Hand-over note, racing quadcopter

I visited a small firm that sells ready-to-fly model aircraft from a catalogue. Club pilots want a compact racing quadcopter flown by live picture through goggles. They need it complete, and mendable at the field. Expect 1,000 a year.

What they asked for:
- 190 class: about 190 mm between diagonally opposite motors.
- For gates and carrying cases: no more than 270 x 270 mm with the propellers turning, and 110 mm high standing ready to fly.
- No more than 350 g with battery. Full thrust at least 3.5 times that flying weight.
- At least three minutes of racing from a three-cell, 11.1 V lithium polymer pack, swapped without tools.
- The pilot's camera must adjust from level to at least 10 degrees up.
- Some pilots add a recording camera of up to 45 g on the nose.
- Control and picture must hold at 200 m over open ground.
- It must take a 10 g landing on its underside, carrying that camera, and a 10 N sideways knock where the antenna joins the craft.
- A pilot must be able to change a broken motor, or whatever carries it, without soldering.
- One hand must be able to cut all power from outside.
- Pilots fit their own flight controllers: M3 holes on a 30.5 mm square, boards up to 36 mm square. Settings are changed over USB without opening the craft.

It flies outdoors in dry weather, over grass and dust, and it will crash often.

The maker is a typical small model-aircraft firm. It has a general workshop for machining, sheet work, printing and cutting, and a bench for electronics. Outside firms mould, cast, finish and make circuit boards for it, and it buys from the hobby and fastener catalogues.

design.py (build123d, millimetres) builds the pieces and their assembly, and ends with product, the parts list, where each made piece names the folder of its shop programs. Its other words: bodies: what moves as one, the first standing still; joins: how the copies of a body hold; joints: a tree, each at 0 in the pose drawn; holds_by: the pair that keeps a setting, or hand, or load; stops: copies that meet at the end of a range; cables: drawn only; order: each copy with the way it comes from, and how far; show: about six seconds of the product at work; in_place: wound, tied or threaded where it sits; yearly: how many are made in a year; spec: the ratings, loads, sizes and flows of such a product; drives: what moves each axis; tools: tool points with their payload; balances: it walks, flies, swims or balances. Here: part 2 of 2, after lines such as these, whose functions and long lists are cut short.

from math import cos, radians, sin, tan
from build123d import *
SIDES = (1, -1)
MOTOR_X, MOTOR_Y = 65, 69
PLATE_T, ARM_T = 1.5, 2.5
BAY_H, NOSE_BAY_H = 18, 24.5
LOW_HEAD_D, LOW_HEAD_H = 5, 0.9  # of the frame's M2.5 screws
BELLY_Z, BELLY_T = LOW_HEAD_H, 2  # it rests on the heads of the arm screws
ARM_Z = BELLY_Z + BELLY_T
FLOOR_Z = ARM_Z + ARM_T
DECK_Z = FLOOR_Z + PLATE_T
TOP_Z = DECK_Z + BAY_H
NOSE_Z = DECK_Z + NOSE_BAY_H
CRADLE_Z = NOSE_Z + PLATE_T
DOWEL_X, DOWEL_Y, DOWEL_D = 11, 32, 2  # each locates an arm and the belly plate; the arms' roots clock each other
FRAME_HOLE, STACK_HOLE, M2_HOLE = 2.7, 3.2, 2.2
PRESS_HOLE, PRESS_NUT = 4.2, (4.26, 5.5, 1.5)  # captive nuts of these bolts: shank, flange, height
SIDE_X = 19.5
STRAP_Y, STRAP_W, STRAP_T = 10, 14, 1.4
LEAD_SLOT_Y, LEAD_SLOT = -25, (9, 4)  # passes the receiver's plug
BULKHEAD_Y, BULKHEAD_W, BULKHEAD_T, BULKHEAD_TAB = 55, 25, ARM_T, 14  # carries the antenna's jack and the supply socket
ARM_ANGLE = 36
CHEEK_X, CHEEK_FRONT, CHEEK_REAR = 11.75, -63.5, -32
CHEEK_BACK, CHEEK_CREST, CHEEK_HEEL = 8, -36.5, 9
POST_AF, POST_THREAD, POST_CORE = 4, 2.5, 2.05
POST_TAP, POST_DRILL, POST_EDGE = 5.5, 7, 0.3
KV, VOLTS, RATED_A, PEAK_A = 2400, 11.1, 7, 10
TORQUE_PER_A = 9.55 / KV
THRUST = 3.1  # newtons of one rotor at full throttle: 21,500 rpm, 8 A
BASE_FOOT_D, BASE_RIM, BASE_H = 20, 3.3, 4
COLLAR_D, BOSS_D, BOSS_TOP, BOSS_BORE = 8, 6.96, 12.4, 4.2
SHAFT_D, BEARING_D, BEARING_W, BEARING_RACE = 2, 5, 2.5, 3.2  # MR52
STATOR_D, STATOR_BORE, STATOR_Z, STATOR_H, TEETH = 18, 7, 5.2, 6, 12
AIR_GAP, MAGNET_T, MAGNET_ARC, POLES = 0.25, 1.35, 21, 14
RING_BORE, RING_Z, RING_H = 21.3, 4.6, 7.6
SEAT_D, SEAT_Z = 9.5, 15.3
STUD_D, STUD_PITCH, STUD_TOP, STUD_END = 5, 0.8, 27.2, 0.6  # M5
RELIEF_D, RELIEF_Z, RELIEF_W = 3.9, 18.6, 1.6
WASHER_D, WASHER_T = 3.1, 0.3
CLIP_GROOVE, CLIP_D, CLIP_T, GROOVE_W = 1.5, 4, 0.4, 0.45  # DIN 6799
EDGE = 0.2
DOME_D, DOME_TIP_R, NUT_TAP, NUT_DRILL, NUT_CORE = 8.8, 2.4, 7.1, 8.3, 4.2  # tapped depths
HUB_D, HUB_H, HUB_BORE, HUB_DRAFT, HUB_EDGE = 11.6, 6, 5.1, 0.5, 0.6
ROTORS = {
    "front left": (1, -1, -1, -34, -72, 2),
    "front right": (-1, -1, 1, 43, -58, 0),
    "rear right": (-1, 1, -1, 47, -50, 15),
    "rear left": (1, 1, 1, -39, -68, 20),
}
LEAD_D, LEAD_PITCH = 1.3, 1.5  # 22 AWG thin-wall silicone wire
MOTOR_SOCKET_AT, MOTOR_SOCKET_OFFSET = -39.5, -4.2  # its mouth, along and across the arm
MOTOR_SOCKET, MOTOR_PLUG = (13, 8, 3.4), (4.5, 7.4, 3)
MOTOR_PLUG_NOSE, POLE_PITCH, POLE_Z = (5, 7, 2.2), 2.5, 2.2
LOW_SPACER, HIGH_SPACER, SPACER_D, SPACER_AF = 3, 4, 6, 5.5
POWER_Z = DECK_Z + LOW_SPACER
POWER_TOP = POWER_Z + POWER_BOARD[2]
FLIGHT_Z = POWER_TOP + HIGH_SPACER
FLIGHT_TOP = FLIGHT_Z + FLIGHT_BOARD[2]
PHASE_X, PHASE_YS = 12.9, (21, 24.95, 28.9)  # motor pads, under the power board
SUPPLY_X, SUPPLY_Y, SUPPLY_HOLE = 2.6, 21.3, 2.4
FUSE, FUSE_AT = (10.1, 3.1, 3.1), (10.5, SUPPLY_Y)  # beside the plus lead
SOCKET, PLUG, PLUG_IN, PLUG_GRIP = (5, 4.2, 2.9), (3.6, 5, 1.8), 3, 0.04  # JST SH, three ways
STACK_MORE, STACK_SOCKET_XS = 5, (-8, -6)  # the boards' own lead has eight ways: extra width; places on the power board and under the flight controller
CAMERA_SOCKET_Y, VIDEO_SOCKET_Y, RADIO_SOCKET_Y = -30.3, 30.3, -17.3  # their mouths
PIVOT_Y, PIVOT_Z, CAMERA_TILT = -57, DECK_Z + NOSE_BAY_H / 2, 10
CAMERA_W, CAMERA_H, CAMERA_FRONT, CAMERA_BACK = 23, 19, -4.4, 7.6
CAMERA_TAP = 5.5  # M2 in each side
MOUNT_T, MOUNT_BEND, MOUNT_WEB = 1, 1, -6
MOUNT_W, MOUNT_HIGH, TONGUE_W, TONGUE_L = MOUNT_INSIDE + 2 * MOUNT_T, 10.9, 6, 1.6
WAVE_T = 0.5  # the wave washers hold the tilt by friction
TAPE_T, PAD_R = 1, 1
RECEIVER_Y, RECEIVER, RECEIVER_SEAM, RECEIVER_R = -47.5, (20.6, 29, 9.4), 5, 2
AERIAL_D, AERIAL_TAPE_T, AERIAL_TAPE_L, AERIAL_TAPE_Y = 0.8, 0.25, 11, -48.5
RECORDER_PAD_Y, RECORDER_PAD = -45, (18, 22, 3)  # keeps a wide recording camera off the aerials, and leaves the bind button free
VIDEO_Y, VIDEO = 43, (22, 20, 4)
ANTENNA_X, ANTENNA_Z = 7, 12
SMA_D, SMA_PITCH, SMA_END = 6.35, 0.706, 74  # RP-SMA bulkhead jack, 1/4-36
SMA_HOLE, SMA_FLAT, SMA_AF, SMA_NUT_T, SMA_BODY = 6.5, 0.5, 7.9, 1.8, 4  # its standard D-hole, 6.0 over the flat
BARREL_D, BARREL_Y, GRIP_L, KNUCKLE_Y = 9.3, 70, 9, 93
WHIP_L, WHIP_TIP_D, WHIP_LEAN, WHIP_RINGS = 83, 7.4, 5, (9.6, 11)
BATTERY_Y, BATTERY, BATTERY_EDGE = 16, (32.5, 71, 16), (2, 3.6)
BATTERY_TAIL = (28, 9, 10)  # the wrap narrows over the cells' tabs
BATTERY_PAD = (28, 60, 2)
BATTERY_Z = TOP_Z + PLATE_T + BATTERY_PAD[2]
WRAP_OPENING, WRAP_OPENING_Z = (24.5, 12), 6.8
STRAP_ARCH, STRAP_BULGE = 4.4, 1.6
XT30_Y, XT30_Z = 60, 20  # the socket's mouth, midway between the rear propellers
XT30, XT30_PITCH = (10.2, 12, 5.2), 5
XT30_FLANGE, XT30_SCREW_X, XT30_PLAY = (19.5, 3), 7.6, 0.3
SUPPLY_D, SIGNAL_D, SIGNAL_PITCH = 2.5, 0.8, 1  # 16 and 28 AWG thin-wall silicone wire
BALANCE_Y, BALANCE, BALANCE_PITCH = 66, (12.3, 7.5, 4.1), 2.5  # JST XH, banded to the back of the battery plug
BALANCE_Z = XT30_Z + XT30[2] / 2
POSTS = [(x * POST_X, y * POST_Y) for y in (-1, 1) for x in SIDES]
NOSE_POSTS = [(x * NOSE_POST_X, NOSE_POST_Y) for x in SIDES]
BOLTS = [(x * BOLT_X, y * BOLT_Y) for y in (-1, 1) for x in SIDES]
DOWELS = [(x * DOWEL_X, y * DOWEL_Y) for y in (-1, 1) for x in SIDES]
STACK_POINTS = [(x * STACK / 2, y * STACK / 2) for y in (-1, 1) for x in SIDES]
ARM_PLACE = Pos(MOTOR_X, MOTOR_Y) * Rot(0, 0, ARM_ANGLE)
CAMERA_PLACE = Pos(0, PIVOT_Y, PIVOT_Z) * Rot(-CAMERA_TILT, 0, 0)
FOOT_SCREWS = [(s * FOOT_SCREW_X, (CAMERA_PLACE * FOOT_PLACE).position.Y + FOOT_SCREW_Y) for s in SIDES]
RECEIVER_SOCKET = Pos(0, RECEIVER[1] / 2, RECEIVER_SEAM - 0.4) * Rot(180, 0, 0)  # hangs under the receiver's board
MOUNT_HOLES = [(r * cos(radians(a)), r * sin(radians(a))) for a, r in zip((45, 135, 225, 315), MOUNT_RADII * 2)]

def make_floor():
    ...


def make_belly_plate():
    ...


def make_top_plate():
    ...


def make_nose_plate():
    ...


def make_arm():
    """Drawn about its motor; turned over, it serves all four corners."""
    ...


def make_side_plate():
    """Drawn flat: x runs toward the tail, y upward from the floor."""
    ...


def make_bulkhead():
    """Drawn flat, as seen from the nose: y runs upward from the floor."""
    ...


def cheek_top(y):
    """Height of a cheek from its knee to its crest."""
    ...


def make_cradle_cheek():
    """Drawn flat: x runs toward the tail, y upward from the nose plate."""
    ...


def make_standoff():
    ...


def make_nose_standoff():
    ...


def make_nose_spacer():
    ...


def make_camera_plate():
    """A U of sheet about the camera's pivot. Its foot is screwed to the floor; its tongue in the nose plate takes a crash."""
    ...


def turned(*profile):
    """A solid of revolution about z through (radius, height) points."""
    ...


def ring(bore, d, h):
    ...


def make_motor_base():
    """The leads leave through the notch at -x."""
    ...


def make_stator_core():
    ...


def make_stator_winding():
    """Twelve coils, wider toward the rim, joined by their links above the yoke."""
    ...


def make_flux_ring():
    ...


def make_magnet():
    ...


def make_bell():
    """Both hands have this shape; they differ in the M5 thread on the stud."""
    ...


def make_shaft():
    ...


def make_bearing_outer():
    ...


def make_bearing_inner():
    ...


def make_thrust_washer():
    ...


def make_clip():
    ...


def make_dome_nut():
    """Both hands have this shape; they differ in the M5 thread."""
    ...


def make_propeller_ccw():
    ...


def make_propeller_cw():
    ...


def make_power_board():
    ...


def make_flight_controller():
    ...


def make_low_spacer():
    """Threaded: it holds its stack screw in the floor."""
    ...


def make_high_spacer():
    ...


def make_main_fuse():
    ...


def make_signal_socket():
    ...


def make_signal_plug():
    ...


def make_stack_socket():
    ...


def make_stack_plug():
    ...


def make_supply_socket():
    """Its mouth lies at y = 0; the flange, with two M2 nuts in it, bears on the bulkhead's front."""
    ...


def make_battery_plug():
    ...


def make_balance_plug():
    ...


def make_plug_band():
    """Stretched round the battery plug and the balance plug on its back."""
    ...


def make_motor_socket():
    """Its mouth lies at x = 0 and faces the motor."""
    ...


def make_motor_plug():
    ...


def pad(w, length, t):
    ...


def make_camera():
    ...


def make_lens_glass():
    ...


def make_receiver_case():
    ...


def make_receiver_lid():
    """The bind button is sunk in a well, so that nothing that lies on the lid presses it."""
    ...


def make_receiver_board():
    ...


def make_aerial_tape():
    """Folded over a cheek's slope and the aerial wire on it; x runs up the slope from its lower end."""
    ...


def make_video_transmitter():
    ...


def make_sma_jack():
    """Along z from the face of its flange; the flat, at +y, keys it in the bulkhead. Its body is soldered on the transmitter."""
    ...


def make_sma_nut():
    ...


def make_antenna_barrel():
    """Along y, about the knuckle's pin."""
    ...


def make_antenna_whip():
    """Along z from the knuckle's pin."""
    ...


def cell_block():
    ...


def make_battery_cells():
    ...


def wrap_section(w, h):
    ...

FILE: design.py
def make_battery_wrap():
    w, length, h = BATTERY
    rear, tail = Plane.XZ.offset(-length / 2), Plane.XZ.offset(-length / 2 - BATTERY_TAIL[1])
    with BuildPart() as wrap:
        extrude(rear * wrap_section(w, h), amount=length)
        fillet(wrap.faces().sort_by(Axis.Y)[0].edges(), 1)
        loft([rear * wrap_section(w, h), tail * Pos(0, 1.5) * wrap_section(BATTERY_TAIL[0], BATTERY_TAIL[2])], ruled=True)
        add(cell_block(), mode=Mode.SUBTRACT)
        with BuildSketch(Plane.XZ.offset(length / 2)):
            with Locations((0, WRAP_OPENING_Z)):
                SlotOverall(*WRAP_OPENING)
        extrude(amount=-1, mode=Mode.SUBTRACT)
    return wrap.part


def make_strap():
    """Hook-and-loop strap, from the top plate's underside; its end laps over from the right."""
    w, _, h = BATTERY
    foot, top = BATTERY_Z - TOP_Z, BATTERY_Z - TOP_Z + h
    side, shoulder = w / 2 + 0.1, (w / 2 - BATTERY_EDGE[0] + 0.1, top - 0.5)
    with BuildSketch(Plane.XZ) as room:
        with BuildLine() as half:
            Polyline((0, 0), (side, 0), (side, foot))
            ThreePointArc((side, foot), (side + STRAP_BULGE, foot + h / 2 - 1), shoulder)
            TangentArc((0, top + STRAP_ARCH), shoulder, tangent=(1, 0))
            mirror(half.line, about=Plane.YZ)
        make_face()
    with BuildPart() as strap:
        with BuildSketch(Plane.XZ):
            add(offset(room.sketch_local, STRAP_T, mode=Mode.PRIVATE))
            with BuildLine():
                lap = Spline((-side - 2.2, top - 6), (-side + 1, top + 0.4), (-8, top + STRAP_ARCH + 2), (1.5, top + STRAP_ARCH + 4.9))
                offset(lap, 0.8 * STRAP_T)
            make_face()
            add(room.sketch_local, mode=Mode.SUBTRACT)
        extrude(amount=STRAP_W / 2, both=True)
    return strap.part


def make_battery_pad():
    return pad(*BATTERY_PAD)


def make_receiver_tape():
    return pad(RECEIVER[0] - 0.6, RECEIVER[1], TAPE_T)


def make_recorder_pad():
    return pad(*RECORDER_PAD)


def make_video_tape():
    return pad(VIDEO[0] - 2, VIDEO[1] - 2, TAPE_T)


# ================================================================ screws and nuts
def screw(d, length, head_d, head_h, key, button):
    r, head = d / 2, head_d / 2
    with BuildPart() as piece:
        with BuildSketch(Plane.XZ):
            with BuildLine():
                Polyline((0, head_h), (0, -length), (r - 0.12 * d, -length), (r, 0.12 * d - length), (r, 0), (head, 0), (head, 0.15 * head_h))
                if button:
                    RadiusArc((head, 0.15 * head_h), (0.65 * key, head_h), -0.6 * head_d)
                    Line((0.65 * key, head_h), (0, head_h))
                else:
                    Polyline((head, 0.15 * head_h), (head, 0.9 * head_h), (head - 0.1 * d, head_h), (0, head_h))
            make_face()
        revolve(axis=Axis.Z)
        with BuildSketch(Plane.XY.offset(head_h)):
            RegularPolygon(key / 2, 6, major_radius=False)
        extrude(amount=-0.6 * head_h, mode=Mode.SUBTRACT)
    return piece.part


def hex_nut(d, af, h):
    with BuildPart() as nut:
        with BuildSketch():
            RegularPolygon(af / 2, 6, major_radius=False)
        extrude(amount=h)
        add(turned((d / 2, 0), (af / 2, 0), (0.6 * af, 0.06 * af), (0.6 * af, h - 0.06 * af), (af / 2, h), (d / 2, h)), mode=Mode.INTERSECT)
    return nut.part


def low_head_screw(length):
    return screw(POST_THREAD, length, LOW_HEAD_D, LOW_HEAD_H, 1.5, False)


def make_frame_screw():
    return low_head_screw(6)


def make_arm_bolt():
    return low_head_screw(8)


def make_arm_screw():
    return low_head_screw(10)


def make_nose_screw():
    return screw(2.5, 12, 4.5, 2.5, 2, False)


def make_stack_screw():
    return screw(3, 16, 5.7, 1.65, 2, True)


def make_motor_screw():
    return screw(2, 6, 3.5, 1.3, 1.3, True)


def make_camera_screw():
    return make_motor_screw()


def make_socket_screw():
    return make_motor_screw()


def make_arm_dowel():
    r, length = DOWEL_D / 2, DECK_Z - BELLY_Z
    return turned((0, 0), (r - EDGE, 0), (r, EDGE), (r, length - EDGE), (r - EDGE, length), (0, length))


def make_wave_washer():
    return ring(M2_HOLE, 5, WAVE_T)


def make_arm_nut():
    """Broaching nut; the knurl of its shank is left plain."""
    shank, flange, h = PRESS_NUT
    r, end = POST_THREAD / 2, 0.1 - PLATE_T
    return turned((r, end), (shank / 2 - EDGE, end), (shank / 2, end + EDGE), (shank / 2, 0), (flange / 2, 0), (flange / 2, h), (r, h))


def make_foot_nut():
    return make_arm_nut()


def make_stack_nut():
    with BuildPart() as nut:
        add(hex_nut(3, 5.5, 2.4))
        add(turned((1.5, 2.4), (2.6, 2.4), (2.6, 3.6), (2.2, 4), (1.5, 4)))
    return nut.part


# ================================================================ places
FLIP, FLATS_ACROSS = Rot(180, 0, 0), Rot(0, 0, 30)
UPRIGHT = Location(Plane.YZ)


def heading(side, end):
    """Direction of an arm, from the hull to its motor."""
    return 90 - side * (90 - ARM_ANGLE) if end > 0 else side * (90 - ARM_ANGLE) - 90


def arm_place(side, end):
    turn_over = {(1, 1): Rot(0, 0, 0), (-1, 1): Rot(0, 180, 0), (1, -1): FLIP, (-1, -1): Rot(0, 0, 180)}[side, end]
    return Pos(0, 0, ARM_Z + ARM_T / 2) * turn_over * ARM_PLACE * Pos(0, 0, -ARM_T / 2)


def on_arm(side, end, along, across, z):
    """A point by an arm's own measures: from the motor outward, and away from the craft's waist."""
    p = (ARM_PLACE * Pos(along, across)).position
    return [side * p.X, end * p.Y, z]


STATORS = [Pos(s * MOTOR_X, e * MOTOR_Y, FLOOR_Z) * Rot(0, 0, heading(s, e)) for s, e, *_ in ROTORS.values()]
AXES = [Pos(s * MOTOR_X, e * MOTOR_Y, FLOOR_Z) for s, e, *_ in ROTORS.values()]
BELLS = [axis * Rot(0, 0, row[4]) for axis, row in zip(AXES, ROTORS.values())]
PROPELLERS = [axis * Pos(0, 0, SEAT_Z) * Rot(0, 0, row[3]) for axis, row in zip(AXES, ROTORS.values())]
NUTS = [axis * Pos(0, 0, SEAT_Z + HUB_H) * Rot(0, 0, row[5]) for axis, row in zip(AXES, ROTORS.values())]
BEARING_ZS = (0, BOSS_TOP - BEARING_W)
SOCKETS = [Pos(0, CAMERA_SOCKET_Y, POWER_TOP), Pos(0, VIDEO_SOCKET_Y, POWER_TOP) * Rot(0, 0, 180), Pos(0, RADIO_SOCKET_Y, FLIGHT_TOP)]
STACK_SOCKETS = [Pos(STACK_SOCKET_XS[0], CAMERA_SOCKET_Y, POWER_TOP), Pos(STACK_SOCKET_XS[1], RADIO_SOCKET_Y, FLIGHT_Z) * Rot(0, 180, 0)]
EARS = [CAMERA_PLACE * Pos(s * MOUNT_W / 2, 0, 0) * Rot(0, s * 90, 0) for s in SIDES]
RECEIVER_PLACE = Pos(0, RECEIVER_Y, CRADLE_Z + TAPE_T)
BATTERY_PLACE = Pos(0, BATTERY_Y, BATTERY_Z)
KNUCKLE = Pos(ANTENNA_X, KNUCKLE_Y, ANTENNA_Z)
XT30_PLACE = Pos(0, XT30_Y, XT30_Z)
TO_TAIL = Rot(-90, 0, 0)
MOTOR_SOCKETS = [Pos(*on_arm(s, e, MOTOR_SOCKET_AT, MOTOR_SOCKET_OFFSET, FLOOR_Z)) * Rot(0, 0, heading(s, e)) for s, e, *_ in ROTORS.values()]
AERIAL_TAPES = [Pos(s * CHEEK_X, AERIAL_TAPE_Y, CRADLE_Z + cheek_top(AERIAL_TAPE_Y)) * Rot(CHEEK_BACK, 0, 0) * Rot(0, 0, 90) for s in SIDES]

if __name__ == "__main__":
    arm, side_plate, cheek = make_arm(), make_side_plate(), make_cradle_cheek()
    standoff, nose_standoff, nose_spacer = make_standoff(), make_nose_standoff(), make_nose_spacer()
    base, core, winding = make_motor_base(), make_stator_core(), make_stator_winding()
    bell, flux_ring, magnet, shaft = make_bell(), make_flux_ring(), make_magnet(), make_shaft()
    outer_ring, inner_ring, washer, clip = make_bearing_outer(), make_bearing_inner(), make_thrust_washer(), make_clip()
    cw, ccw, dome_nut = make_propeller_cw(), make_propeller_ccw(), make_dome_nut()
    frame_screw, arm_bolt, arm_screw, nose_screw = make_frame_screw(), make_arm_bolt(), make_arm_screw(), make_nose_screw()
    stack_screw, motor_screw, camera_screw, wave_washer = make_stack_screw(), make_motor_screw(), make_camera_screw(), make_wave_washer()
    arm_nut, stack_nut, low_spacer, high_spacer = make_arm_nut(), make_stack_nut(), make_low_spacer(), make_high_spacer()
    socket, plug, aerial_tape = make_signal_socket(), make_signal_plug(), make_aerial_tape()
    stack_socket, stack_plug = make_stack_socket(), make_stack_plug()
    motor_socket, motor_plug = make_motor_socket(), make_motor_plug()
    arm_dowel, foot_nut, socket_screw = make_arm_dowel(), make_foot_nut(), make_socket_screw()
    assembly = Compound(children=[
        Pos(0, 0, FLOOR_Z) * make_floor(),  # Floor-1
        Pos(0, 0, BELLY_Z) * make_belly_plate(),  # Belly plate-1
        Pos(0, 0, TOP_Z) * make_top_plate(),  # Top plate-1
        Pos(0, 0, NOSE_Z) * make_nose_plate(),  # Nose plate-1
        *[arm_place(s, e) * arm for s, e, *_ in ROTORS.values()],  # Arm
        *[Pos(s * SIDE_X - PLATE_T / 2, 0, DECK_Z) * UPRIGHT * side_plate for s in SIDES],  # Side plate
        *[Pos(s * CHEEK_X - PLATE_T / 2, 0, CRADLE_Z) * UPRIGHT * cheek for s in SIDES],  # Cradle cheek
        Pos(0, BULKHEAD_Y + BULKHEAD_T, DECK_Z) * Rot(90, 0, 0) * make_bulkhead(),  # Bulkhead-1
        *[Pos(*p, BELLY_Z) * arm_dowel for p in DOWELS],  # Arm dowel
        *[Pos(*p, DECK_Z) * FLATS_ACROSS * standoff for p in POSTS],  # Standoff
        *[Pos(*p, DECK_Z) * FLATS_ACROSS * nose_standoff for p in NOSE_POSTS],  # Nose standoff
        *[Pos(*p, TOP_Z + PLATE_T) * FLATS_ACROSS * nose_spacer for p in POSTS[:2]],  # Nose spacer
        *[Pos(*p, BELLY_Z) * FLIP * arm_screw for p in POSTS],  # Arm screw
        *[Pos(*p, BELLY_Z) * FLIP * arm_bolt for p in BOLTS],  # Arm bolt
        *[Pos(*p, DECK_Z) * arm_nut for p in BOLTS],  # Arm nut
        *[Pos(*p, FLOOR_Z) * FLIP * frame_screw for p in NOSE_POSTS],  # Frame screw
        *[Pos(*p, TOP_Z + PLATE_T) * frame_screw for p in POSTS[2:]],  # Frame screw
        *[Pos(*p, CRADLE_Z) * frame_screw for p in NOSE_POSTS],  # Frame screw
        *[Pos(*p, DECK_Z + MOUNT_T) * frame_screw for p in FOOT_SCREWS],  # Frame screw
        *[Pos(*p, FLOOR_Z) * FLIP * foot_nut for p in FOOT_SCREWS],  # Foot nut
        *[Pos(*p, CRADLE_Z) * nose_screw for p in POSTS[:2]],  # Nose screw
        *[at * base for at in STATORS],  # Motor base
        *[at * Pos(0, 0, STATOR_Z) * core for at in STATORS],  # Stator core
        *[at * Pos(0, 0, STATOR_Z) * winding for at in STATORS],  # Stator winding
        *[at * Pos(*p, -ARM_T) * FLIP * motor_screw for at in STATORS for p in MOUNT_HOLES],  # Motor screw
        *[at * Pos(0, 0, z) * outer_ring for at in AXES for z in BEARING_ZS],  # Bearing outer ring
        *[at * Pos(0, 0, z) * inner_ring for at in AXES for z in BEARING_ZS],  # Bearing inner ring
        *[at * Pos(0, 0, z) * washer for at in AXES for z in (-WASHER_T, BOSS_TOP)],  # Thrust washer
        *[at * Pos(0, 0, -WASHER_T - CLIP_T) * clip for at in AXES],  # Shaft clip
        *[at * shaft for at in AXES],  # Motor shaft
        *[at * bell for at in BELLS[0::2]],  # Bell CW
        *[at * bell for at in BELLS[1::2]],  # Bell CCW
        *[at * Pos(0, 0, RING_Z) * flux_ring for at in AXES],  # Flux ring
        *[at * Pos(0, 0, STATOR_Z) * Rot(0, 0, 360 / POLES * k) * magnet for at in BELLS for k in range(POLES)],  # Magnet
        *[at * cw for at in PROPELLERS[0::2]],  # Propeller CW
        *[at * ccw for at in PROPELLERS[1::2]],  # Propeller CCW
        *[at * dome_nut for at in NUTS[0::2]],  # Dome nut CW
        *[at * dome_nut for at in NUTS[1::2]],  # Dome nut CCW
        *[at * motor_socket for at in MOTOR_SOCKETS],  # Motor socket
        *[at * motor_plug for at in MOTOR_SOCKETS],  # Motor plug
        *[Pos(*p, FLOOR_Z) * FLIP * stack_screw for p in STACK_POINTS],  # Stack screw
        *[Pos(*p, DECK_Z) * FLATS_ACROSS * low_spacer for p in STACK_POINTS],  # Low spacer
        Pos(0, 0, POWER_Z) * make_power_board(),  # Power board-1
        *[Pos(*p, POWER_TOP) * high_spacer for p in STACK_POINTS],  # High spacer
        Pos(0, 0, FLIGHT_Z) * make_flight_controller(),  # Flight controller-1
        *[Pos(*p, FLIGHT_TOP) * FLATS_ACROSS * stack_nut for p in STACK_POINTS],  # Stack nut
        Pos(*FUSE_AT, POWER_TOP) * make_main_fuse(),  # Main fuse-1
        *[at * stack_socket for at in STACK_SOCKETS],  # Stack socket
        *[at * stack_plug for at in STACK_SOCKETS],  # Stack plug
        *[at * socket for at in SOCKETS],  # Signal socket
        *[at * plug for at in [*SOCKETS, RECEIVER_PLACE * RECEIVER_SOCKET]],  # Signal plug
        CAMERA_PLACE * make_camera_plate(),  # Camera plate-1
        CAMERA_PLACE * make_camera(),  # Camera-1
        CAMERA_PLACE * make_lens_glass(),  # Lens glass-1
        *[at * wave_washer for at in EARS],  # Wave washer
        *[at * Pos(0, 0, WAVE_T) * camera_screw for at in EARS],  # Camera screw
        Pos(0, RECEIVER_Y, CRADLE_Z) * make_receiver_tape(),  # Receiver tape-1
        RECEIVER_PLACE * make_receiver_case(),  # Receiver case-1
        RECEIVER_PLACE * make_receiver_lid(),  # Receiver lid-1
        RECEIVER_PLACE * make_receiver_board(),  # Receiver board-1
        *[at * aerial_tape for at in AERIAL_TAPES],  # Aerial tape
        Pos(0, RECORDER_PAD_Y, CRADLE_Z + TAPE_T + RECEIVER[2]) * make_recorder_pad(),  # Recorder pad-1
        Pos(0, VIDEO_Y, DECK_Z) * make_video_tape(),  # Video tape-1
        Pos(0, VIDEO_Y, DECK_Z + TAPE_T) * make_video_transmitter(),  # Video transmitter-1
        Pos(ANTENNA_X, BULKHEAD_Y, ANTENNA_Z) * TO_TAIL * make_sma_jack(),  # SMA jack-1
        Pos(ANTENNA_X, BULKHEAD_Y + BULKHEAD_T, ANTENNA_Z) * TO_TAIL * make_sma_nut(),  # SMA nut-1
        KNUCKLE * make_antenna_barrel(),  # Antenna barrel-1
        KNUCKLE * Rot(-WHIP_LEAN, 0, 0) * make_antenna_whip(),  # Antenna whip-1
        XT30_PLACE * make_supply_socket(),  # Supply socket-1
        *[Pos(s * XT30_SCREW_X, BULKHEAD_Y + BULKHEAD_T, XT30_Z) * TO_TAIL * socket_screw for s in SIDES],  # Socket screw
        XT30_PLACE * make_battery_plug(),  # Battery plug-1
        Pos(0, BATTERY_Y - 2, TOP_Z + PLATE_T) * make_battery_pad(),  # Battery pad-1
        BATTERY_PLACE * make_battery_wrap(),  # Battery wrap-1
        BATTERY_PLACE * make_battery_cells(),  # Battery cells-1
        Pos(0, BALANCE_Y, BALANCE_Z) * make_balance_plug(),  # Balance plug-1
        Pos(0, BALANCE_Y, XT30_Z) * make_plug_band(),  # Plug band-1
        Pos(0, STRAP_Y, TOP_Z) * make_strap(),  # Strap-1
    ])


# ================================================================ cables
def way(*stops):
    return [["frame", list(point), list(direction)] for point, direction in stops]


def inward(side, end, across=0, rise=0):
    """A direction along an arm, from its motor to the hull."""
    return [a - b for a, b in zip(on_arm(side, end, -1, across, rise), on_arm(side, end, 0, 0, 0))]


def motor_lead(side, end, k):
    """From under the winding along the arm to the motor's plug, with a bow of slack for plugging in."""
    lane = MOTOR_SOCKET_OFFSET + k * POLE_PITCH
    return way((on_arm(side, end, -7, k * LEAD_PITCH, FLOOR_Z + BASE_H - 0.3), inward(side, end, 0, -0.4)),
               (on_arm(side, end, -15, k * LEAD_PITCH - 0.3, FLOOR_Z + 1.3), inward(side, end, -0.1)),
               (on_arm(side, end, -25, (lane + k * LEAD_PITCH) / 2, FLOOR_Z + 3.2), inward(side, end, -0.3)),
               (on_arm(side, end, MOTOR_SOCKET_AT + MOTOR_PLUG[0], lane, FLOOR_Z + POLE_Z), inward(side, end)))


def phase_lead(side, end, k):
    """From a motor's socket through the side plate's notch to a pad under the power board."""
    return way((on_arm(side, end, MOTOR_SOCKET_AT - MOTOR_SOCKET[0], MOTOR_SOCKET_OFFSET + k * POLE_PITCH, FLOOR_Z + POLE_Z), inward(side, end, 0, 0.1)),
               ([side * PHASE_X, end * PHASE_YS[k + 1], POWER_Z - LEAD_D / 2], inward(side, end)))


def supply_lead(s):
    """From the power board up to the XT30 socket."""
    return way(((s * SUPPLY_X, SUPPLY_Y, POWER_TOP), (0, 0.15, 1)), ((s * SUPPLY_X, SUPPLY_Y + 10, XT30_Z + 1), (0, 1, 0.1)),
               ((s * XT30_PITCH / 2, XT30_Y - XT30[1], XT30_Z), (0, 1, 0)))


def battery_lead(s, loop_x, loop_y, high):
    """From the pack's rear end, round a loop that keeps 7 mm from the propeller's disc, to its plug."""
    rear, pole = BATTERY_Y + BATTERY[1] / 2 + BATTERY_TAIL[1], s * XT30_PITCH / 2
    r = (high - XT30_Z) / 2
    return way(((loop_x, rear, high), (0, 1, 0)), ((loop_x, loop_y - r, high), (0, 1, 0)), ((loop_x - 1, loop_y, high - r), (-0.3, 0, -1)),
               ((pole + 1, loop_y - r, XT30_Z), (-0.35, -1, 0)), ((pole, XT30_Y + XT30[1], XT30_Z), (0, -1, 0)))


def camera_lead(k):
    """With slack for the whole tilt."""
    back, x = CAMERA_PLACE * Pos(4 + k * SIGNAL_PITCH, CAMERA_BACK, 4), k * SIGNAL_PITCH
    return [["camera", list(back.position), [0.3, 1, 0.1]],
            *way(((8 + 1.2 * x, -43.5, 21 + 0.4 * x), (0.4, 0.8, -0.7)), ((7 + 1.2 * x, -41 + 0.8 * x, 15.5), (-0.8, 0.3, -0.7)),
                 ((x, CAMERA_SOCKET_Y - PLUG[1] + PLUG_IN, POWER_TOP + SOCKET[2] / 2), (0, 1, 0)))]


def aerial(s):
    """Out of the receiver's front corner, and back along a cheek under its tape."""
    slope = (0, cos(radians(CHEEK_BACK)), sin(radians(CHEEK_BACK)))
    tape = AERIAL_TAPES[s < 0]
    start, stop = [list((tape * Pos(along, 0, AERIAL_D / 2 + 0.05)).position) for along in (-0.5, AERIAL_TAPE_L)]
    front, z = RECEIVER_Y - RECEIVER[1] / 2, CRADLE_Z + TAPE_T + RECEIVER_SEAM
    if s < 0:
        return way(((-RECEIVER[0] / 2, -59, z + 2.5), (-0.3, 1, 0.1)), (start, slope), (stop, slope),
                   ((-CHEEK_X, CHEEK_REAR + 1, stop[2] - 1), (0, 1, -0.5)))
    return way(((5.5, front, z - 1), (0.3, -1, 0.2)), ((8.8, front - 3, z + 1), (1, 0, 0.6)), ((CHEEK_X, front + 1, z + 3.2), (0, 1, 0.1)),
               (start, slope), (stop, slope))


def radio_lead(k):
    """From the flight controller up through the top plate's slot to the receiver, with a plug at each end."""
    x, plug = k * SIGNAL_PITCH, (RECEIVER_PLACE * RECEIVER_SOCKET * Pos(0, PLUG_IN - PLUG[1], SOCKET[2] / 2)).position
    return way(((x, RADIO_SOCKET_Y - PLUG[1] + PLUG_IN, FLIGHT_TOP + SOCKET[2] / 2), (0, -1, 0)), ((x, LEAD_SLOT_Y, TOP_Z - 1), (0, 0, 1)),
               ((x, LEAD_SLOT_Y + 1.5, CRADLE_Z - 1), (0, 0.1, 1)), ((x, plug.Y, plug.Z), (0, -1, 0)))


def video_lead(k):
    """From the power board's rear socket to the transmitter's board, with slack for plugging in."""
    x = -k * SIGNAL_PITCH  # this socket faces the tail, so its pin 1, the red supply wire, lies at +x
    return way(((x, VIDEO_SOCKET_Y + PLUG[1] - PLUG_IN, POWER_TOP + SOCKET[2] / 2), (0, 1, 0)), ((x + 3.5, VIDEO_Y - 3, 15.5), (0.5, 1, 0.1)),
               ((x + ANTENNA_X, VIDEO_Y + 3, DECK_Z + TAPE_T + VIDEO[2] - 1), (0, 0.3, -1)))


def stack_lead(k):
    """From the front end of the power board, round a bow of slack for plugging in, to the socket under the flight controller."""
    x, under = [at + k * SIGNAL_PITCH for at in STACK_SOCKET_XS]
    tail, low = PLUG_IN - PLUG[1], POWER_TOP + SOCKET[2] / 2
    return way(((x, CAMERA_SOCKET_Y + tail, low), (0, -1, 0)), ((x, CAMERA_SOCKET_Y - 6, low + 3), (0, 0, 1)),
               ((x, CAMERA_SOCKET_Y - 3, low + 6), (0, 1, 0)), ((under, RADIO_SOCKET_Y + tail, FLIGHT_Z - SOCKET[2] / 2), (0, 1, 0)))


def balance_lead(k):
    """One tap of the cells, for the charger: round a short loop inside the supply leads, to its plug."""
    rear, high, low = BATTERY_Y + BATTERY[1] / 2 + BATTERY_TAIL[1], BATTERY_Z + 5, BALANCE_Z + BALANCE[2] / 2
    turn, r = BALANCE_Y + BALANCE[1] / 2 + 2, (high - low) / 2
    return way(((1 + k * 1.2, rear, high), (0, 1, 0)), ((1 + k * 1.2, turn, high), (0, 1, 0)), ((0.5 + k * 1.8, turn + r, low + r), (0, 0, -1)),
               ((k * BALANCE_PITCH, turn - 2, low), (0, -1, 0)))


# ================================================================ product
def copies(name, *numbers):
    return [f"{name}-{n}" for n in numbers]


def rotor_names(n):
    """Bell, propeller and nut of rotor n (1 to 4)."""
    hand = "CW" if n % 2 else "CCW"
    return [f"{piece} {hand}-{(n + 1) // 2}" for piece in ("Bell", "Propeller", "Dome nut")]


def magnets(n):
    return copies("Magnet", *range(POLES * (n - 1) + 1, POLES * n + 1))


def rotor_body(n):
    return [*rotor_names(n), *magnets(n), f"Flux ring-{n}", f"Motor shaft-{n}", f"Shaft clip-{n}",
            *copies("Bearing inner ring", 2 * n - 1, 2 * n), *copies("Thrust washer", 2 * n - 1, 2 * n)]


def motor_unit(n):
    """All of motor n, as it is bought."""
    return [f"Motor base-{n}", f"Stator core-{n}", f"Stator winding-{n}", *copies("Bearing outer ring", 2 * n - 1, 2 * n),
            *[copy for copy in rotor_body(n) if copy not in rotor_names(n)[1:]]]


UP, DOWN, FORE, AFT = [0, 0, 1], [0, 0, -1], [0, -1, 0], [0, 1, 0]
ALL = (1, 2, 3, 4)


def put(names, source, travel):
    return {"put": names if isinstance(names, list) else [names], "from": source, "travel": travel}


def screwed(screws, nuts, travel):
    """One at a time: a screw comes up through the floor, and is the pilot for what is run onto it."""
    return [step for screw, nut in zip(screws, nuts) for step in (put(screw, DOWN, travel), put(nut, UP, travel))]


def tapped(d, pitch, start, end, male=False):
    return {"male": male, "d": d, "pitch": pitch, "from": start, "to": end}


def bought(name, finish, material, grams, **more):
    return {"bought": name, "finish": finish, "material": material, "grams": grams, **more}


def carbon(folder):
    return {"folder": folder, "material": "phenolic laminate", "finish": "#1b1b1c plastic"}


def low_head(length, grams):
    return bought(f"ultra-low-head socket screw M2.5 x {length}, head {LOW_HEAD_D} x {LOW_HEAD_H}", DARK_STEEL, "steel", grams,
                  threads=[tapped(2.5, 0.45, [0, 0, 0], [0, 0, -length], True)])


def post_threads(length):
    return [tapped(2.5, 0.45, [0, 0, 0], [0, 0, POST_TAP]), tapped(2.5, 0.45, [0, 0, length], [0, 0, length - POST_TAP])]


STUD_THREAD = tapped(STUD_D, STUD_PITCH, [0, 0, RELIEF_Z + RELIEF_W], [0, 0, STUD_TOP], True)
NUT_THREAD = tapped(STUD_D, STUD_PITCH, [0, 0, 0], [0, 0, NUT_TAP])
MOTOR = "brushless outrunner motor 1806, 2400 KV, 11.1 V 7 A, 10 A peak, balanced, M5 stud; sold in pairs, CW and CCW"
CAMERA = "FPV camera 700 TVL, 5 V 0.6 W, M12 lens"
RECEIVER_UNIT = "radio receiver 2.4 GHz, serial output, 3.3 V 0.1 W, in case"
TRANSMITTER = "video transmitter 5.8 GHz 25 mW, 7 to 24 V 1 W, RP-SMA bulkhead jack"
ANTENNA = "rod antenna 5.8 GHz, RP-SMA, with friction hinge"
PACK = "lithium polymer battery pack 3S 11.1 V 1000 mAh 45C"
DARK_STEEL, RED_WIRE = "blackened steel", "#d8321f plastic"
PRESS_NUT_M25 = bought("broaching press nut M2.5 for laminate, knurled, hole 4.2", DARK_STEEL, "steel", 0.3,
                       threads=[tapped(2.5, 0.45, [0, 0, PRESS_NUT[2]], [0, 0, 0.1 - PLATE_T])])
M2_SCREW = bought("button head socket screw M2 x 6, head 3.5 x 1.3", DARK_STEEL, "steel", 0.18, threads=[tapped(2, 0.4, [0, 0, 0], [0, 0, -6], True)])

product = {
    "name": "FPV racing quadcopter 190",
    "yearly": 1000,
    "pieces": {
        "Floor": carbon("floor"),
        "Belly plate": carbon("belly_plate"),
        "Top plate": carbon("top_plate"),
        "Nose plate": carbon("nose_plate"),
        "Arm": carbon("arm"),
        "Side plate": carbon("side_plate"),
        "Cradle cheek": carbon("cradle_cheek"),
        "Bulkhead": carbon("bulkhead"),
        "Nose standoff": {"folder": "nose_standoff", "material": "aluminium 6061-T6", "finish": "aluminium", "threads": post_threads(NOSE_BAY_H)},
        "Camera plate": {"folder": "camera_plate", "material": "aluminium 5052-H32", "finish": "black anodised"},
        "Power board": {"folder": "power_board", "material": "FR4", "finish": "black plastic"},
        "Flight controller": {"folder": "flight_controller", "material": "FR4", "finish": "#a3161c plastic"},
        "Battery pad": {"folder": "battery_pad", "material": "rubber", "finish": "black rubber"},
        "Motor base": bought(MOTOR, "black anodised", "aluminium", 3.7, threads=[tapped(2, 0.4, [*p, 0], [*p, BASE_H]) for p in MOUNT_HOLES]),
        "Stator core": bought(MOTOR, "#2c3a33 paint", "electrical steel", 4.6),
        "Stator winding": bought(MOTOR, "copper", "copper", 3.0),
        "Bell CW": bought(MOTOR, "black anodised", "aluminium", 1.8, threads=[STUD_THREAD]),  # left-hand, so that the propeller's drag tightens its nut
        "Bell CCW": bought(MOTOR, "black anodised", "aluminium", 1.8, threads=[STUD_THREAD]),
        "Flux ring": bought(MOTOR, "#4c4a4a paint", "steel", 3.5),
        "Magnet": bought(MOTOR, "nickel", "neodymium", 0.22),
        "Motor shaft": bought(MOTOR, "steel", "stainless steel", 0.44),
        "Bearing outer ring": bought(MOTOR, "steel", "bearing steel", 0.14),
        "Bearing inner ring": bought(MOTOR, "steel", "bearing steel", 0.06),
        "Thrust washer": bought(MOTOR, "brass", "brass", 0.01),
        "Shaft clip": bought(MOTOR, DARK_STEEL, "spring steel", 0.02),
        **{f"Propeller {hand}": bought(f"propeller 4 x 3 inch, bullnose, two blades, {hand}, bore 5", "#38393d plastic", "PA6-GF30", 1.9) for hand in ("CW", "CCW")},
        "Dome nut CW": bought("propeller dome nut M5 left-hand, aluminium", "black anodised", "aluminium", 1.15, threads=[NUT_THREAD]),
        "Dome nut CCW": bought("propeller dome nut M5 right-hand, aluminium", "aluminium", "aluminium", 1.15, threads=[NUT_THREAD]),
        "Standoff": bought("hexagon standoff M2.5 x 18, female-female, 4 across flats, aluminium", "aluminium", "aluminium", 0.5, threads=post_threads(BAY_H)),
        "Nose spacer": bought("hexagon spacer 2.7 x 5, plain, 4 across flats, aluminium", "aluminium", "aluminium", 0.11),
        "Arm dowel": {"bought": "ISO2338 2x6"},
        "Frame screw": low_head(6, 0.33),
        "Arm bolt": low_head(8, 0.4),
        "Arm screw": low_head(10, 0.46),
        "Nose screw": {"bought": "ISO4762 M2.5x12", "finish": DARK_STEEL},
        "Stack screw": {"bought": "ISO7380 M3x16", "finish": DARK_STEEL},
        "Motor screw": M2_SCREW,
        "Camera screw": M2_SCREW,
        "Socket screw": M2_SCREW,
        "Wave washer": {"bought": "DIN137 M2", "finish": DARK_STEEL},
        "Arm nut": PRESS_NUT_M25,
        "Foot nut": PRESS_NUT_M25,
        "SMA nut": bought("panel nut 1/4-36, 7.9 across flats, 1.8 thick", "gold", "brass", 0.39, threads=[tapped(SMA_D, SMA_PITCH, [0, 0, 0], [0, 0, SMA_NUT_T])]),
        "Stack nut": {"bought": "ISO10511 M3", "finish": DARK_STEEL},
        "Low spacer": bought("hexagon spacer M3 x 3, threaded, 5.5 across flats, nylon", "black plastic", "pa6", 0.07,
                             threads=[tapped(3, 0.5, [0, 0, 0], [0, 0, LOW_SPACER])]),
        "High spacer": bought("round spacer M3 x 4, bore 3.2, outside 6, nylon", "black plastic", "pa6", 0.09),
        "Main fuse": bought("surface-mount fuse 40 A, 10.1 x 3.1, for 13 V direct current or more", "white plastic", "ceramic", 0.3),
        "Stack socket": bought("JST SH socket, 8 ways, 1 A", "black plastic", "PA6", 0.15),
        "Stack plug": bought("JST SH plug, 8 ways, 1 A", "black plastic", "PA6", 0.08),
        "Signal socket": bought("JST SH socket, 3 ways, 1 A", "black plastic", "PA6", 0.08),
        "Signal plug": bought("JST SH plug, 3 ways, 1 A", "black plastic", "PA6", 0.04),
        "Supply socket": bought("XT30 panel connector, male, 30 A, 40 A peak, flange with two M2 nuts", "black plastic", "PA6 and brass", 1.5,
                                threads=[tapped(2, 0.4, [s * XT30_SCREW_X, BULKHEAD_Y - XT30_Y, 0], [s * XT30_SCREW_X, BULKHEAD_Y - XT30_Y - XT30_FLANGE[1], 0])
                                         for s in SIDES]),
        "Battery plug": bought("XT30 connector, female, 30 A, 40 A peak, in shrink sleeve", "black plastic", "PA6 and brass", 1.2),
        "Balance plug": bought("JST XH plug, 4 ways, 3 A", "white plastic", "PA6", 0.3),
        "Plug band": bought("silicone band, 5 wide, 0.5 thick", "black rubber", "silicone", 0.1),
        "Motor socket": bought("motor connector, socket, 3 ways, keyed, 2.5 mm pitch, 12 A", "#1d1d1e plastic", "PA6 and brass", 0.5),
        "Motor plug": bought("motor connector, plug, 3 ways, keyed, 2.5 mm pitch, 12 A", "#1d1d1e plastic", "PA6 and brass", 0.3),

        "Camera": bought(CAMERA, "black plastic", "ABS", 8.2, threads=[tapped(2, 0.4, [s * CAMERA_W / 2, 0, 0], [s * (CAMERA_W / 2 - CAMERA_TAP), 0, 0]) for s in SIDES]),
        "Lens glass": bought(CAMERA, "#34303c plastic", "glass", 0.5),
        "Receiver case": bought(RECEIVER_UNIT, "#23282c plastic", "PC", 1.2),
        "Receiver lid": bought(RECEIVER_UNIT, "#525c61 plastic", "PC", 1.0),
        "Receiver board": bought(RECEIVER_UNIT, "#1f6b45 plastic", "FR4", 1.8),
        "Aerial tape": bought("cloth adhesive tape, 12 wide", "#232323 fabric", "fabric", 0.05),
        "Receiver tape": bought("double-sided foam tape 1 mm, 20 x 29", "white foam", "foam", 0.1),
        "Recorder pad": bought("self-adhesive firm foam pad 3 mm, 18 x 22", "black foam", "foam", 0.15),
        "Video tape": bought("double-sided foam tape 1 mm, 20 x 18", "black foam", "foam", 0.1),
        "Video transmitter": bought(TRANSMITTER, "#202022 plastic", "FR4 and tinplate", 5.8),
        "SMA jack": bought(TRANSMITTER, "gold", "brass", 2.5, threads=[tapped(SMA_D, SMA_PITCH, [0, 0, 1], [0, 0, SMA_END - BULKHEAD_Y], True)]),
        "Antenna barrel": bought(ANTENNA, "#2d2d2d plastic", "PC and brass", 3.5,
                                 threads=[tapped(SMA_D, SMA_PITCH, [0, BARREL_Y - KNUCKLE_Y, 0], [0, SMA_END + 0.6 - KNUCKLE_Y, 0])]),
        "Antenna whip": bought(ANTENNA, "#2d2d2d plastic", "TPU", 4.0),
        "Battery wrap": bought(PACK, "#131315 plastic", "PVC", 3),
        "Battery cells": bought(PACK, "#dcdedc plastic", "lithium polymer cells", 82),
        "Strap": bought("hook-and-loop battery strap 14 x 150", "#242424 fabric", "fabric", 2),
    },
    "bodies": {
        "frame": ["Floor-1"],
        **{f"{name} rotor": rotor_body(n) for n, name in zip(ALL, ROTORS)},
        "camera": ["Camera-1", "Lens glass-1", *copies("Camera screw", 1, 2)],
        "whip": ["Antenna whip-1"],
    },
    # Screws that run in metal without a lock nut go in with medium thread locker, which is not listed
    "joins": [
        *[[copy, "Floor-1", "press"] for copy in copies("Arm nut", *ALL) + copies("Foot nut", 1, 2) + copies("Arm dowel", *ALL)],
        ["Bulkhead-1", "Floor-1", "glue"],
        *[[f"Motor socket-{n}", f"Arm-{n}", "glue"] for n in ALL],
        *[[f"Motor plug-{n}", f"Motor socket-{n}", "press"] for n in ALL],
        *[[f"Cradle cheek-{n}", "Nose plate-1", "glue"] for n in (1, 2)],
        *[[f"Aerial tape-{n}", f"Cradle cheek-{n}", "glue"] for n in (1, 2)],
        ["Receiver tape-1", "Nose plate-1", "glue"], ["Receiver case-1", "Receiver tape-1", "glue"],
        ["Video tape-1", "Floor-1", "glue"], ["Video transmitter-1", "Video tape-1", "glue"],
        ["Battery plug-1", "Supply socket-1", "press"],  # held by its sprung contacts, and pulled by hand
        ["Recorder pad-1", "Receiver lid-1", "glue"], ["Main fuse-1", "Power board-1", "solder"],
        ["Stack socket-1", "Power board-1", "solder"], ["Stack socket-2", "Flight controller-1", "solder"],
        *[[f"Stack plug-{n}", f"Stack socket-{n}", "press"] for n in (1, 2)],
        ["Signal socket-1", "Power board-1", "solder"], ["Signal socket-2", "Power board-1", "solder"], ["Signal socket-3", "Flight controller-1", "solder"],
        *[[f"Signal plug-{n}", f"Signal socket-{n}", "press"] for n in (1, 2, 3)], ["Signal plug-4", "Receiver board-1", "press"],
        ["Plug band-1", "Battery plug-1", "tie"], ["Plug band-1", "Balance plug-1", "tie"],
        ["Battery pad-1", "Top plate-1", "glue"],
        ["Strap-1", "Battery wrap-1", "tie"],  # drawn tight and closed by its hook-and-loop lap
    ],
    "joints": [
        *[{"name": name, "type": "hinge", "on": "frame", "moves": f"{name} rotor", "at": [s * MOTOR_X, e * MOTOR_Y, FLOOR_Z + STATOR_Z], "axis": [0, 0, spin]}
          for name, (s, e, spin, *_) in ROTORS.items()],
        {"name": "camera tilt", "type": "hinge", "on": "frame", "moves": "camera", "at": [0, PIVOT_Y, PIVOT_Z], "axis": [-1, 0, 0],
         "range": [-CAMERA_TILT, 5], "holds_by": ["Camera screw-1", "Wave washer-1"]},
        {"name": "antenna fold", "type": "hinge", "on": "frame", "moves": "whip", "at": [ANTENNA_X, KNUCKLE_Y, ANTENNA_Z], "axis": [-1, 0, 0],
         "range": [-WHIP_LEAN, 90 - WHIP_LEAN], "holds_by": ["Antenna whip-1", "Antenna barrel-1"]},
    ],
    "stops": [
        {"joint": "camera tilt", "at": -CAMERA_TILT, "between": ["Camera-1", "Camera plate-1"]},
        {"joint": "camera tilt", "at": 5, "between": ["Camera-1", "Nose plate-1"]},
        {"joint": "antenna fold", "at": -WHIP_LEAN, "between": ["Antenna whip-1", "Antenna barrel-1"]},
        {"joint": "antenna fold", "at": 90 - WHIP_LEAN, "between": ["Antenna whip-1", "Antenna barrel-1"]},
    ],
    # Each motor stands in its own propeller's wash, which cools it
    "drives": [{"joint": name, "by": [f"Stator winding-{n}", f"Flux ring-{n}"], "rated": round(RATED_A * TORQUE_PER_A, 3),
                "peak": round(PEAK_A * TORQUE_PER_A, 3), "speed": round(6 * KV * VOLTS)} for n, name in zip(ALL, ROTORS)],
    # A recording camera, held by the strap from the box through the nose plate's slots
    "tools": [{"on": "Recorder pad-1", "at": [0, RECORDER_PAD_Y, CRADLE_Z + TAPE_T + RECEIVER[2] + RECORDER_PAD[2]], "payload_kg": 0.045}],
    "balances": True,
    # Rails
    #   11.1 V, 40 A peak: battery, XT30 plug, 16 AWG leads, 40 A fuse and planes of the power board.
    #     Four speed controllers (12 A each) on that board, with push-pull gate drivers for their high sides;
    #     three 22 AWG leads and a keyed 12 A plug to each motor (7 A rated, 10 A peak).
    #     Video transmitter (0.1 A) by a 0.5 A resettable fuse and the rear signal lead, which also brings it the video signal.
    #   5 V, 2 A: step-down converter on the power board. Camera (0.12 A) by the front signal leads; flight controller and its beeper (0.1 A) by the stack lead.
    #   3.3 V, 0.25 A on the power board: the motors' controllers.
    #   3.3 V, 0.6 A on the flight controller: processor, gyroscope and, by its signal lead, the receiver.
    # The motors have no brakes or encoders: each controller reads its motor's back EMF, and gets its throttle by the stack lead.
    # The fuse is there for a short after a crash. The pack has no cut-out, since that would stop the motors in the air. It is charged
    # off the craft through its balance plug; in flight the flight controller reads its voltage and sounds the beeper at 3.5 V a cell.
    # Firmware is loaded by USB and test pads; a TVS array beside the USB socket guards its data lines and VBUS.
    # Stop: the radio's arming switch and failsafe cut all four throttles; pulling the XT30 plug cuts every rail.
    "cables": [
        *[{"d": LEAD_D, "finish": "black rubber", "through": lead(s, e, k)} for lead in (motor_lead, phase_lead)
          for s, e, *_ in ROTORS.values() for k in (-1, 0, 1)],
        {"d": SUPPLY_D, "finish": RED_WIRE, "through": supply_lead(1)},
        {"d": SUPPLY_D, "finish": "black rubber", "through": supply_lead(-1)},
        {"d": SUPPLY_D, "finish": RED_WIRE, "through": battery_lead(1, 9.5, 86.5, 35.2)},
        {"d": SUPPLY_D, "finish": "black rubber", "through": battery_lead(-1, 6.3, 88, 35.6)},
        *[{"d": 1, "finish": "black rubber", "through": balance_lead(k)} for k in (-1.5, -0.5, 0.5, 1.5)],
        *[{"d": SIGNAL_D, "finish": colour, "through": lead(k)} for lead in (camera_lead, radio_lead, video_lead)
          for k, colour in ((-1, RED_WIRE), (0, "black rubber"), (1, "#d9a520 plastic"))],
        *[{"d": SIGNAL_D, "finish": "black rubber" if n else RED_WIRE, "through": stack_lead(n - 3.5)} for n in range(8)],
        *[{"d": AERIAL_D, "finish": "black rubber", "through": aerial(s)} for s in SIDES],
    ],
    "order": [
        # Its twelve phase leads, with the motor sockets, and the supply socket's two leads are soldered on here, with both sides in reach
        {"group": "power board", "steps": [{"put": ["Power board-1"]}, put(["Main fuse-1", "Stack socket-1", *copies("Signal socket", 1, 2)], UP, 6)]},
        {"group": "flight controller", "steps": [{"put": ["Flight controller-1"]}, put("Stack socket-2", DOWN, 5), put("Signal socket-3", UP, 5),
                                                 put("Signal plug-3", FORE, 6), put("Stack plug-2", FORE, 6)]},
        {"group": "bulkhead", "steps": [{"put": ["Bulkhead-1"]}, put(["Video transmitter-1", "SMA jack-1"], FORE, 22), put("SMA nut-1", AFT, 20)]},
        {"group": "top plate", "steps": [{"put": ["Top plate-1"]}, put("Battery pad-1", UP, 5)]},
        {"put": ["Floor-1"]},
        put(copies("Arm nut", *ALL), UP, 6),
        put(copies("Foot nut", 1, 2) + copies("Arm dowel", *ALL), DOWN, 8),
        *screwed(copies("Stack screw", *ALL), copies("Low spacer", *ALL), 18),
        *[put(f"Arm-{n}", DOWN, 8) for n in ALL],  # the floor lies on its back, and each drops over its dowel
        put("Belly plate-1", DOWN, 8),
        put(copies("Arm bolt", *ALL), DOWN, 12),
        put("Camera plate-1", UP, 10),
        put(copies("Frame screw", 7, 8), UP, 9),
        {"put": ["Camera-1", "Lens glass-1"], "path": [[0, 7 * cos(radians(CAMERA_TILT)), -7 * sin(radians(CAMERA_TILT))], [0, 12, 0], [0, 0, 30]]},
        *[put(f"{name}-{n}", [s, 0, 0], 8) for n, s in enumerate(SIDES, 1) for name in ("Wave washer", "Camera screw")],
        *screwed(copies("Arm screw", *ALL) + copies("Frame screw", 1, 2), copies("Standoff", *ALL) + copies("Nose standoff", 1, 2), 14),
        *[step for n in ALL for step in (put(motor_unit(n), UP, 8), put(copies("Motor screw", *range(4 * n - 3, 4 * n + 1)), DOWN, 10))],
        put("Video tape-1", UP, 25),
        put("@bulkhead", UP, 25),
        put("@power board", UP, 20),
        put(copies("Motor socket", *ALL), UP, 6),
        *[put(f"Motor plug-{n}", [-v for v in inward(s, e)], 6) for n, (s, e, *_) in zip(ALL, ROTORS.values())],
        put("Signal plug-1", FORE, 5),
        put("Signal plug-2", AFT, 4),
        put("Supply socket-1", FORE, 6),
        put(copies("Socket screw", 1, 2), AFT, 8),
        put(copies("High spacer", *ALL), UP, 12),
        put("@flight controller", UP, 14),
        put("Stack plug-1", FORE, 5),
        put(copies("Stack nut", *ALL), UP, 8),
        put(copies("Side plate", 1, 2), UP, 22),
        put("@top plate", UP, 14),  # the radio lead's free plug passes through its slot
        put(copies("Frame screw", 3, 4), UP, 10),
        put(copies("Nose spacer", 1, 2), UP, 8),
        put("Nose plate-1", UP, 8),
        put(copies("Frame screw", 5, 6) + copies("Nose screw", 1, 2), UP, 15),
        put("Receiver tape-1", UP, 6),
        put(["Receiver case-1", "Receiver lid-1", "Receiver board-1"], UP, 14),
        put("Signal plug-4", AFT, 5),
        put(copies("Cradle cheek", 1, 2), UP, 16),
        put(copies("Aerial tape", 1, 2), UP, 10),
        put("Recorder pad-1", UP, 5),
        put(["Antenna barrel-1", "Antenna whip-1"], AFT, 10),
        put([rotor_names(n)[1] for n in ALL], UP, 15),
        put([rotor_names(n)[2] for n in ALL], UP, 10),
        put(["Battery wrap-1", "Battery cells-1"], UP, 22),
        {"put": ["Strap-1"], "in_place": "threaded"},  # threaded before the top plate goes on, and closed now
        put("Battery plug-1", AFT, 8),
        put("Balance plug-1", UP, 5),
        {"put": ["Plug band-1"], "in_place": "tied"},
    ],
    "show": [
        {"move": {"antenna fold": 60, "camera tilt": -CAMERA_TILT}, "seconds": 0.7},
        {"move": {"antenna fold": 0, "camera tilt": 4}, "seconds": 0.8},
        {"move": {name: 360 for name in ROTORS}, "seconds": 1.5},
        {"move": {name: 3600 for name in ROTORS}, "seconds": 3, "steady": True},
    ],
    "spec": {
        "grams": 315,
        "volts": VOLTS,
        "loads": [*[{"on": f"Motor base-{n}", "newtons": THRUST, "way": UP} for n in ALL],
                  {"on": "Top plate-1", "newtons": 10, "way": DOWN}, {"on": "Nose plate-1", "newtons": 5, "way": DOWN},  # pack and payload in a 10 g landing
                  {"on": "SMA jack-1", "newtons": 10, "way": [1, 0, 0], "at": [ANTENNA_X, SMA_END, ANTENNA_Z]}],  # a knock on the antenna
        "mates": [["Flight controller-1", "holes 30.5"]],
    },
}
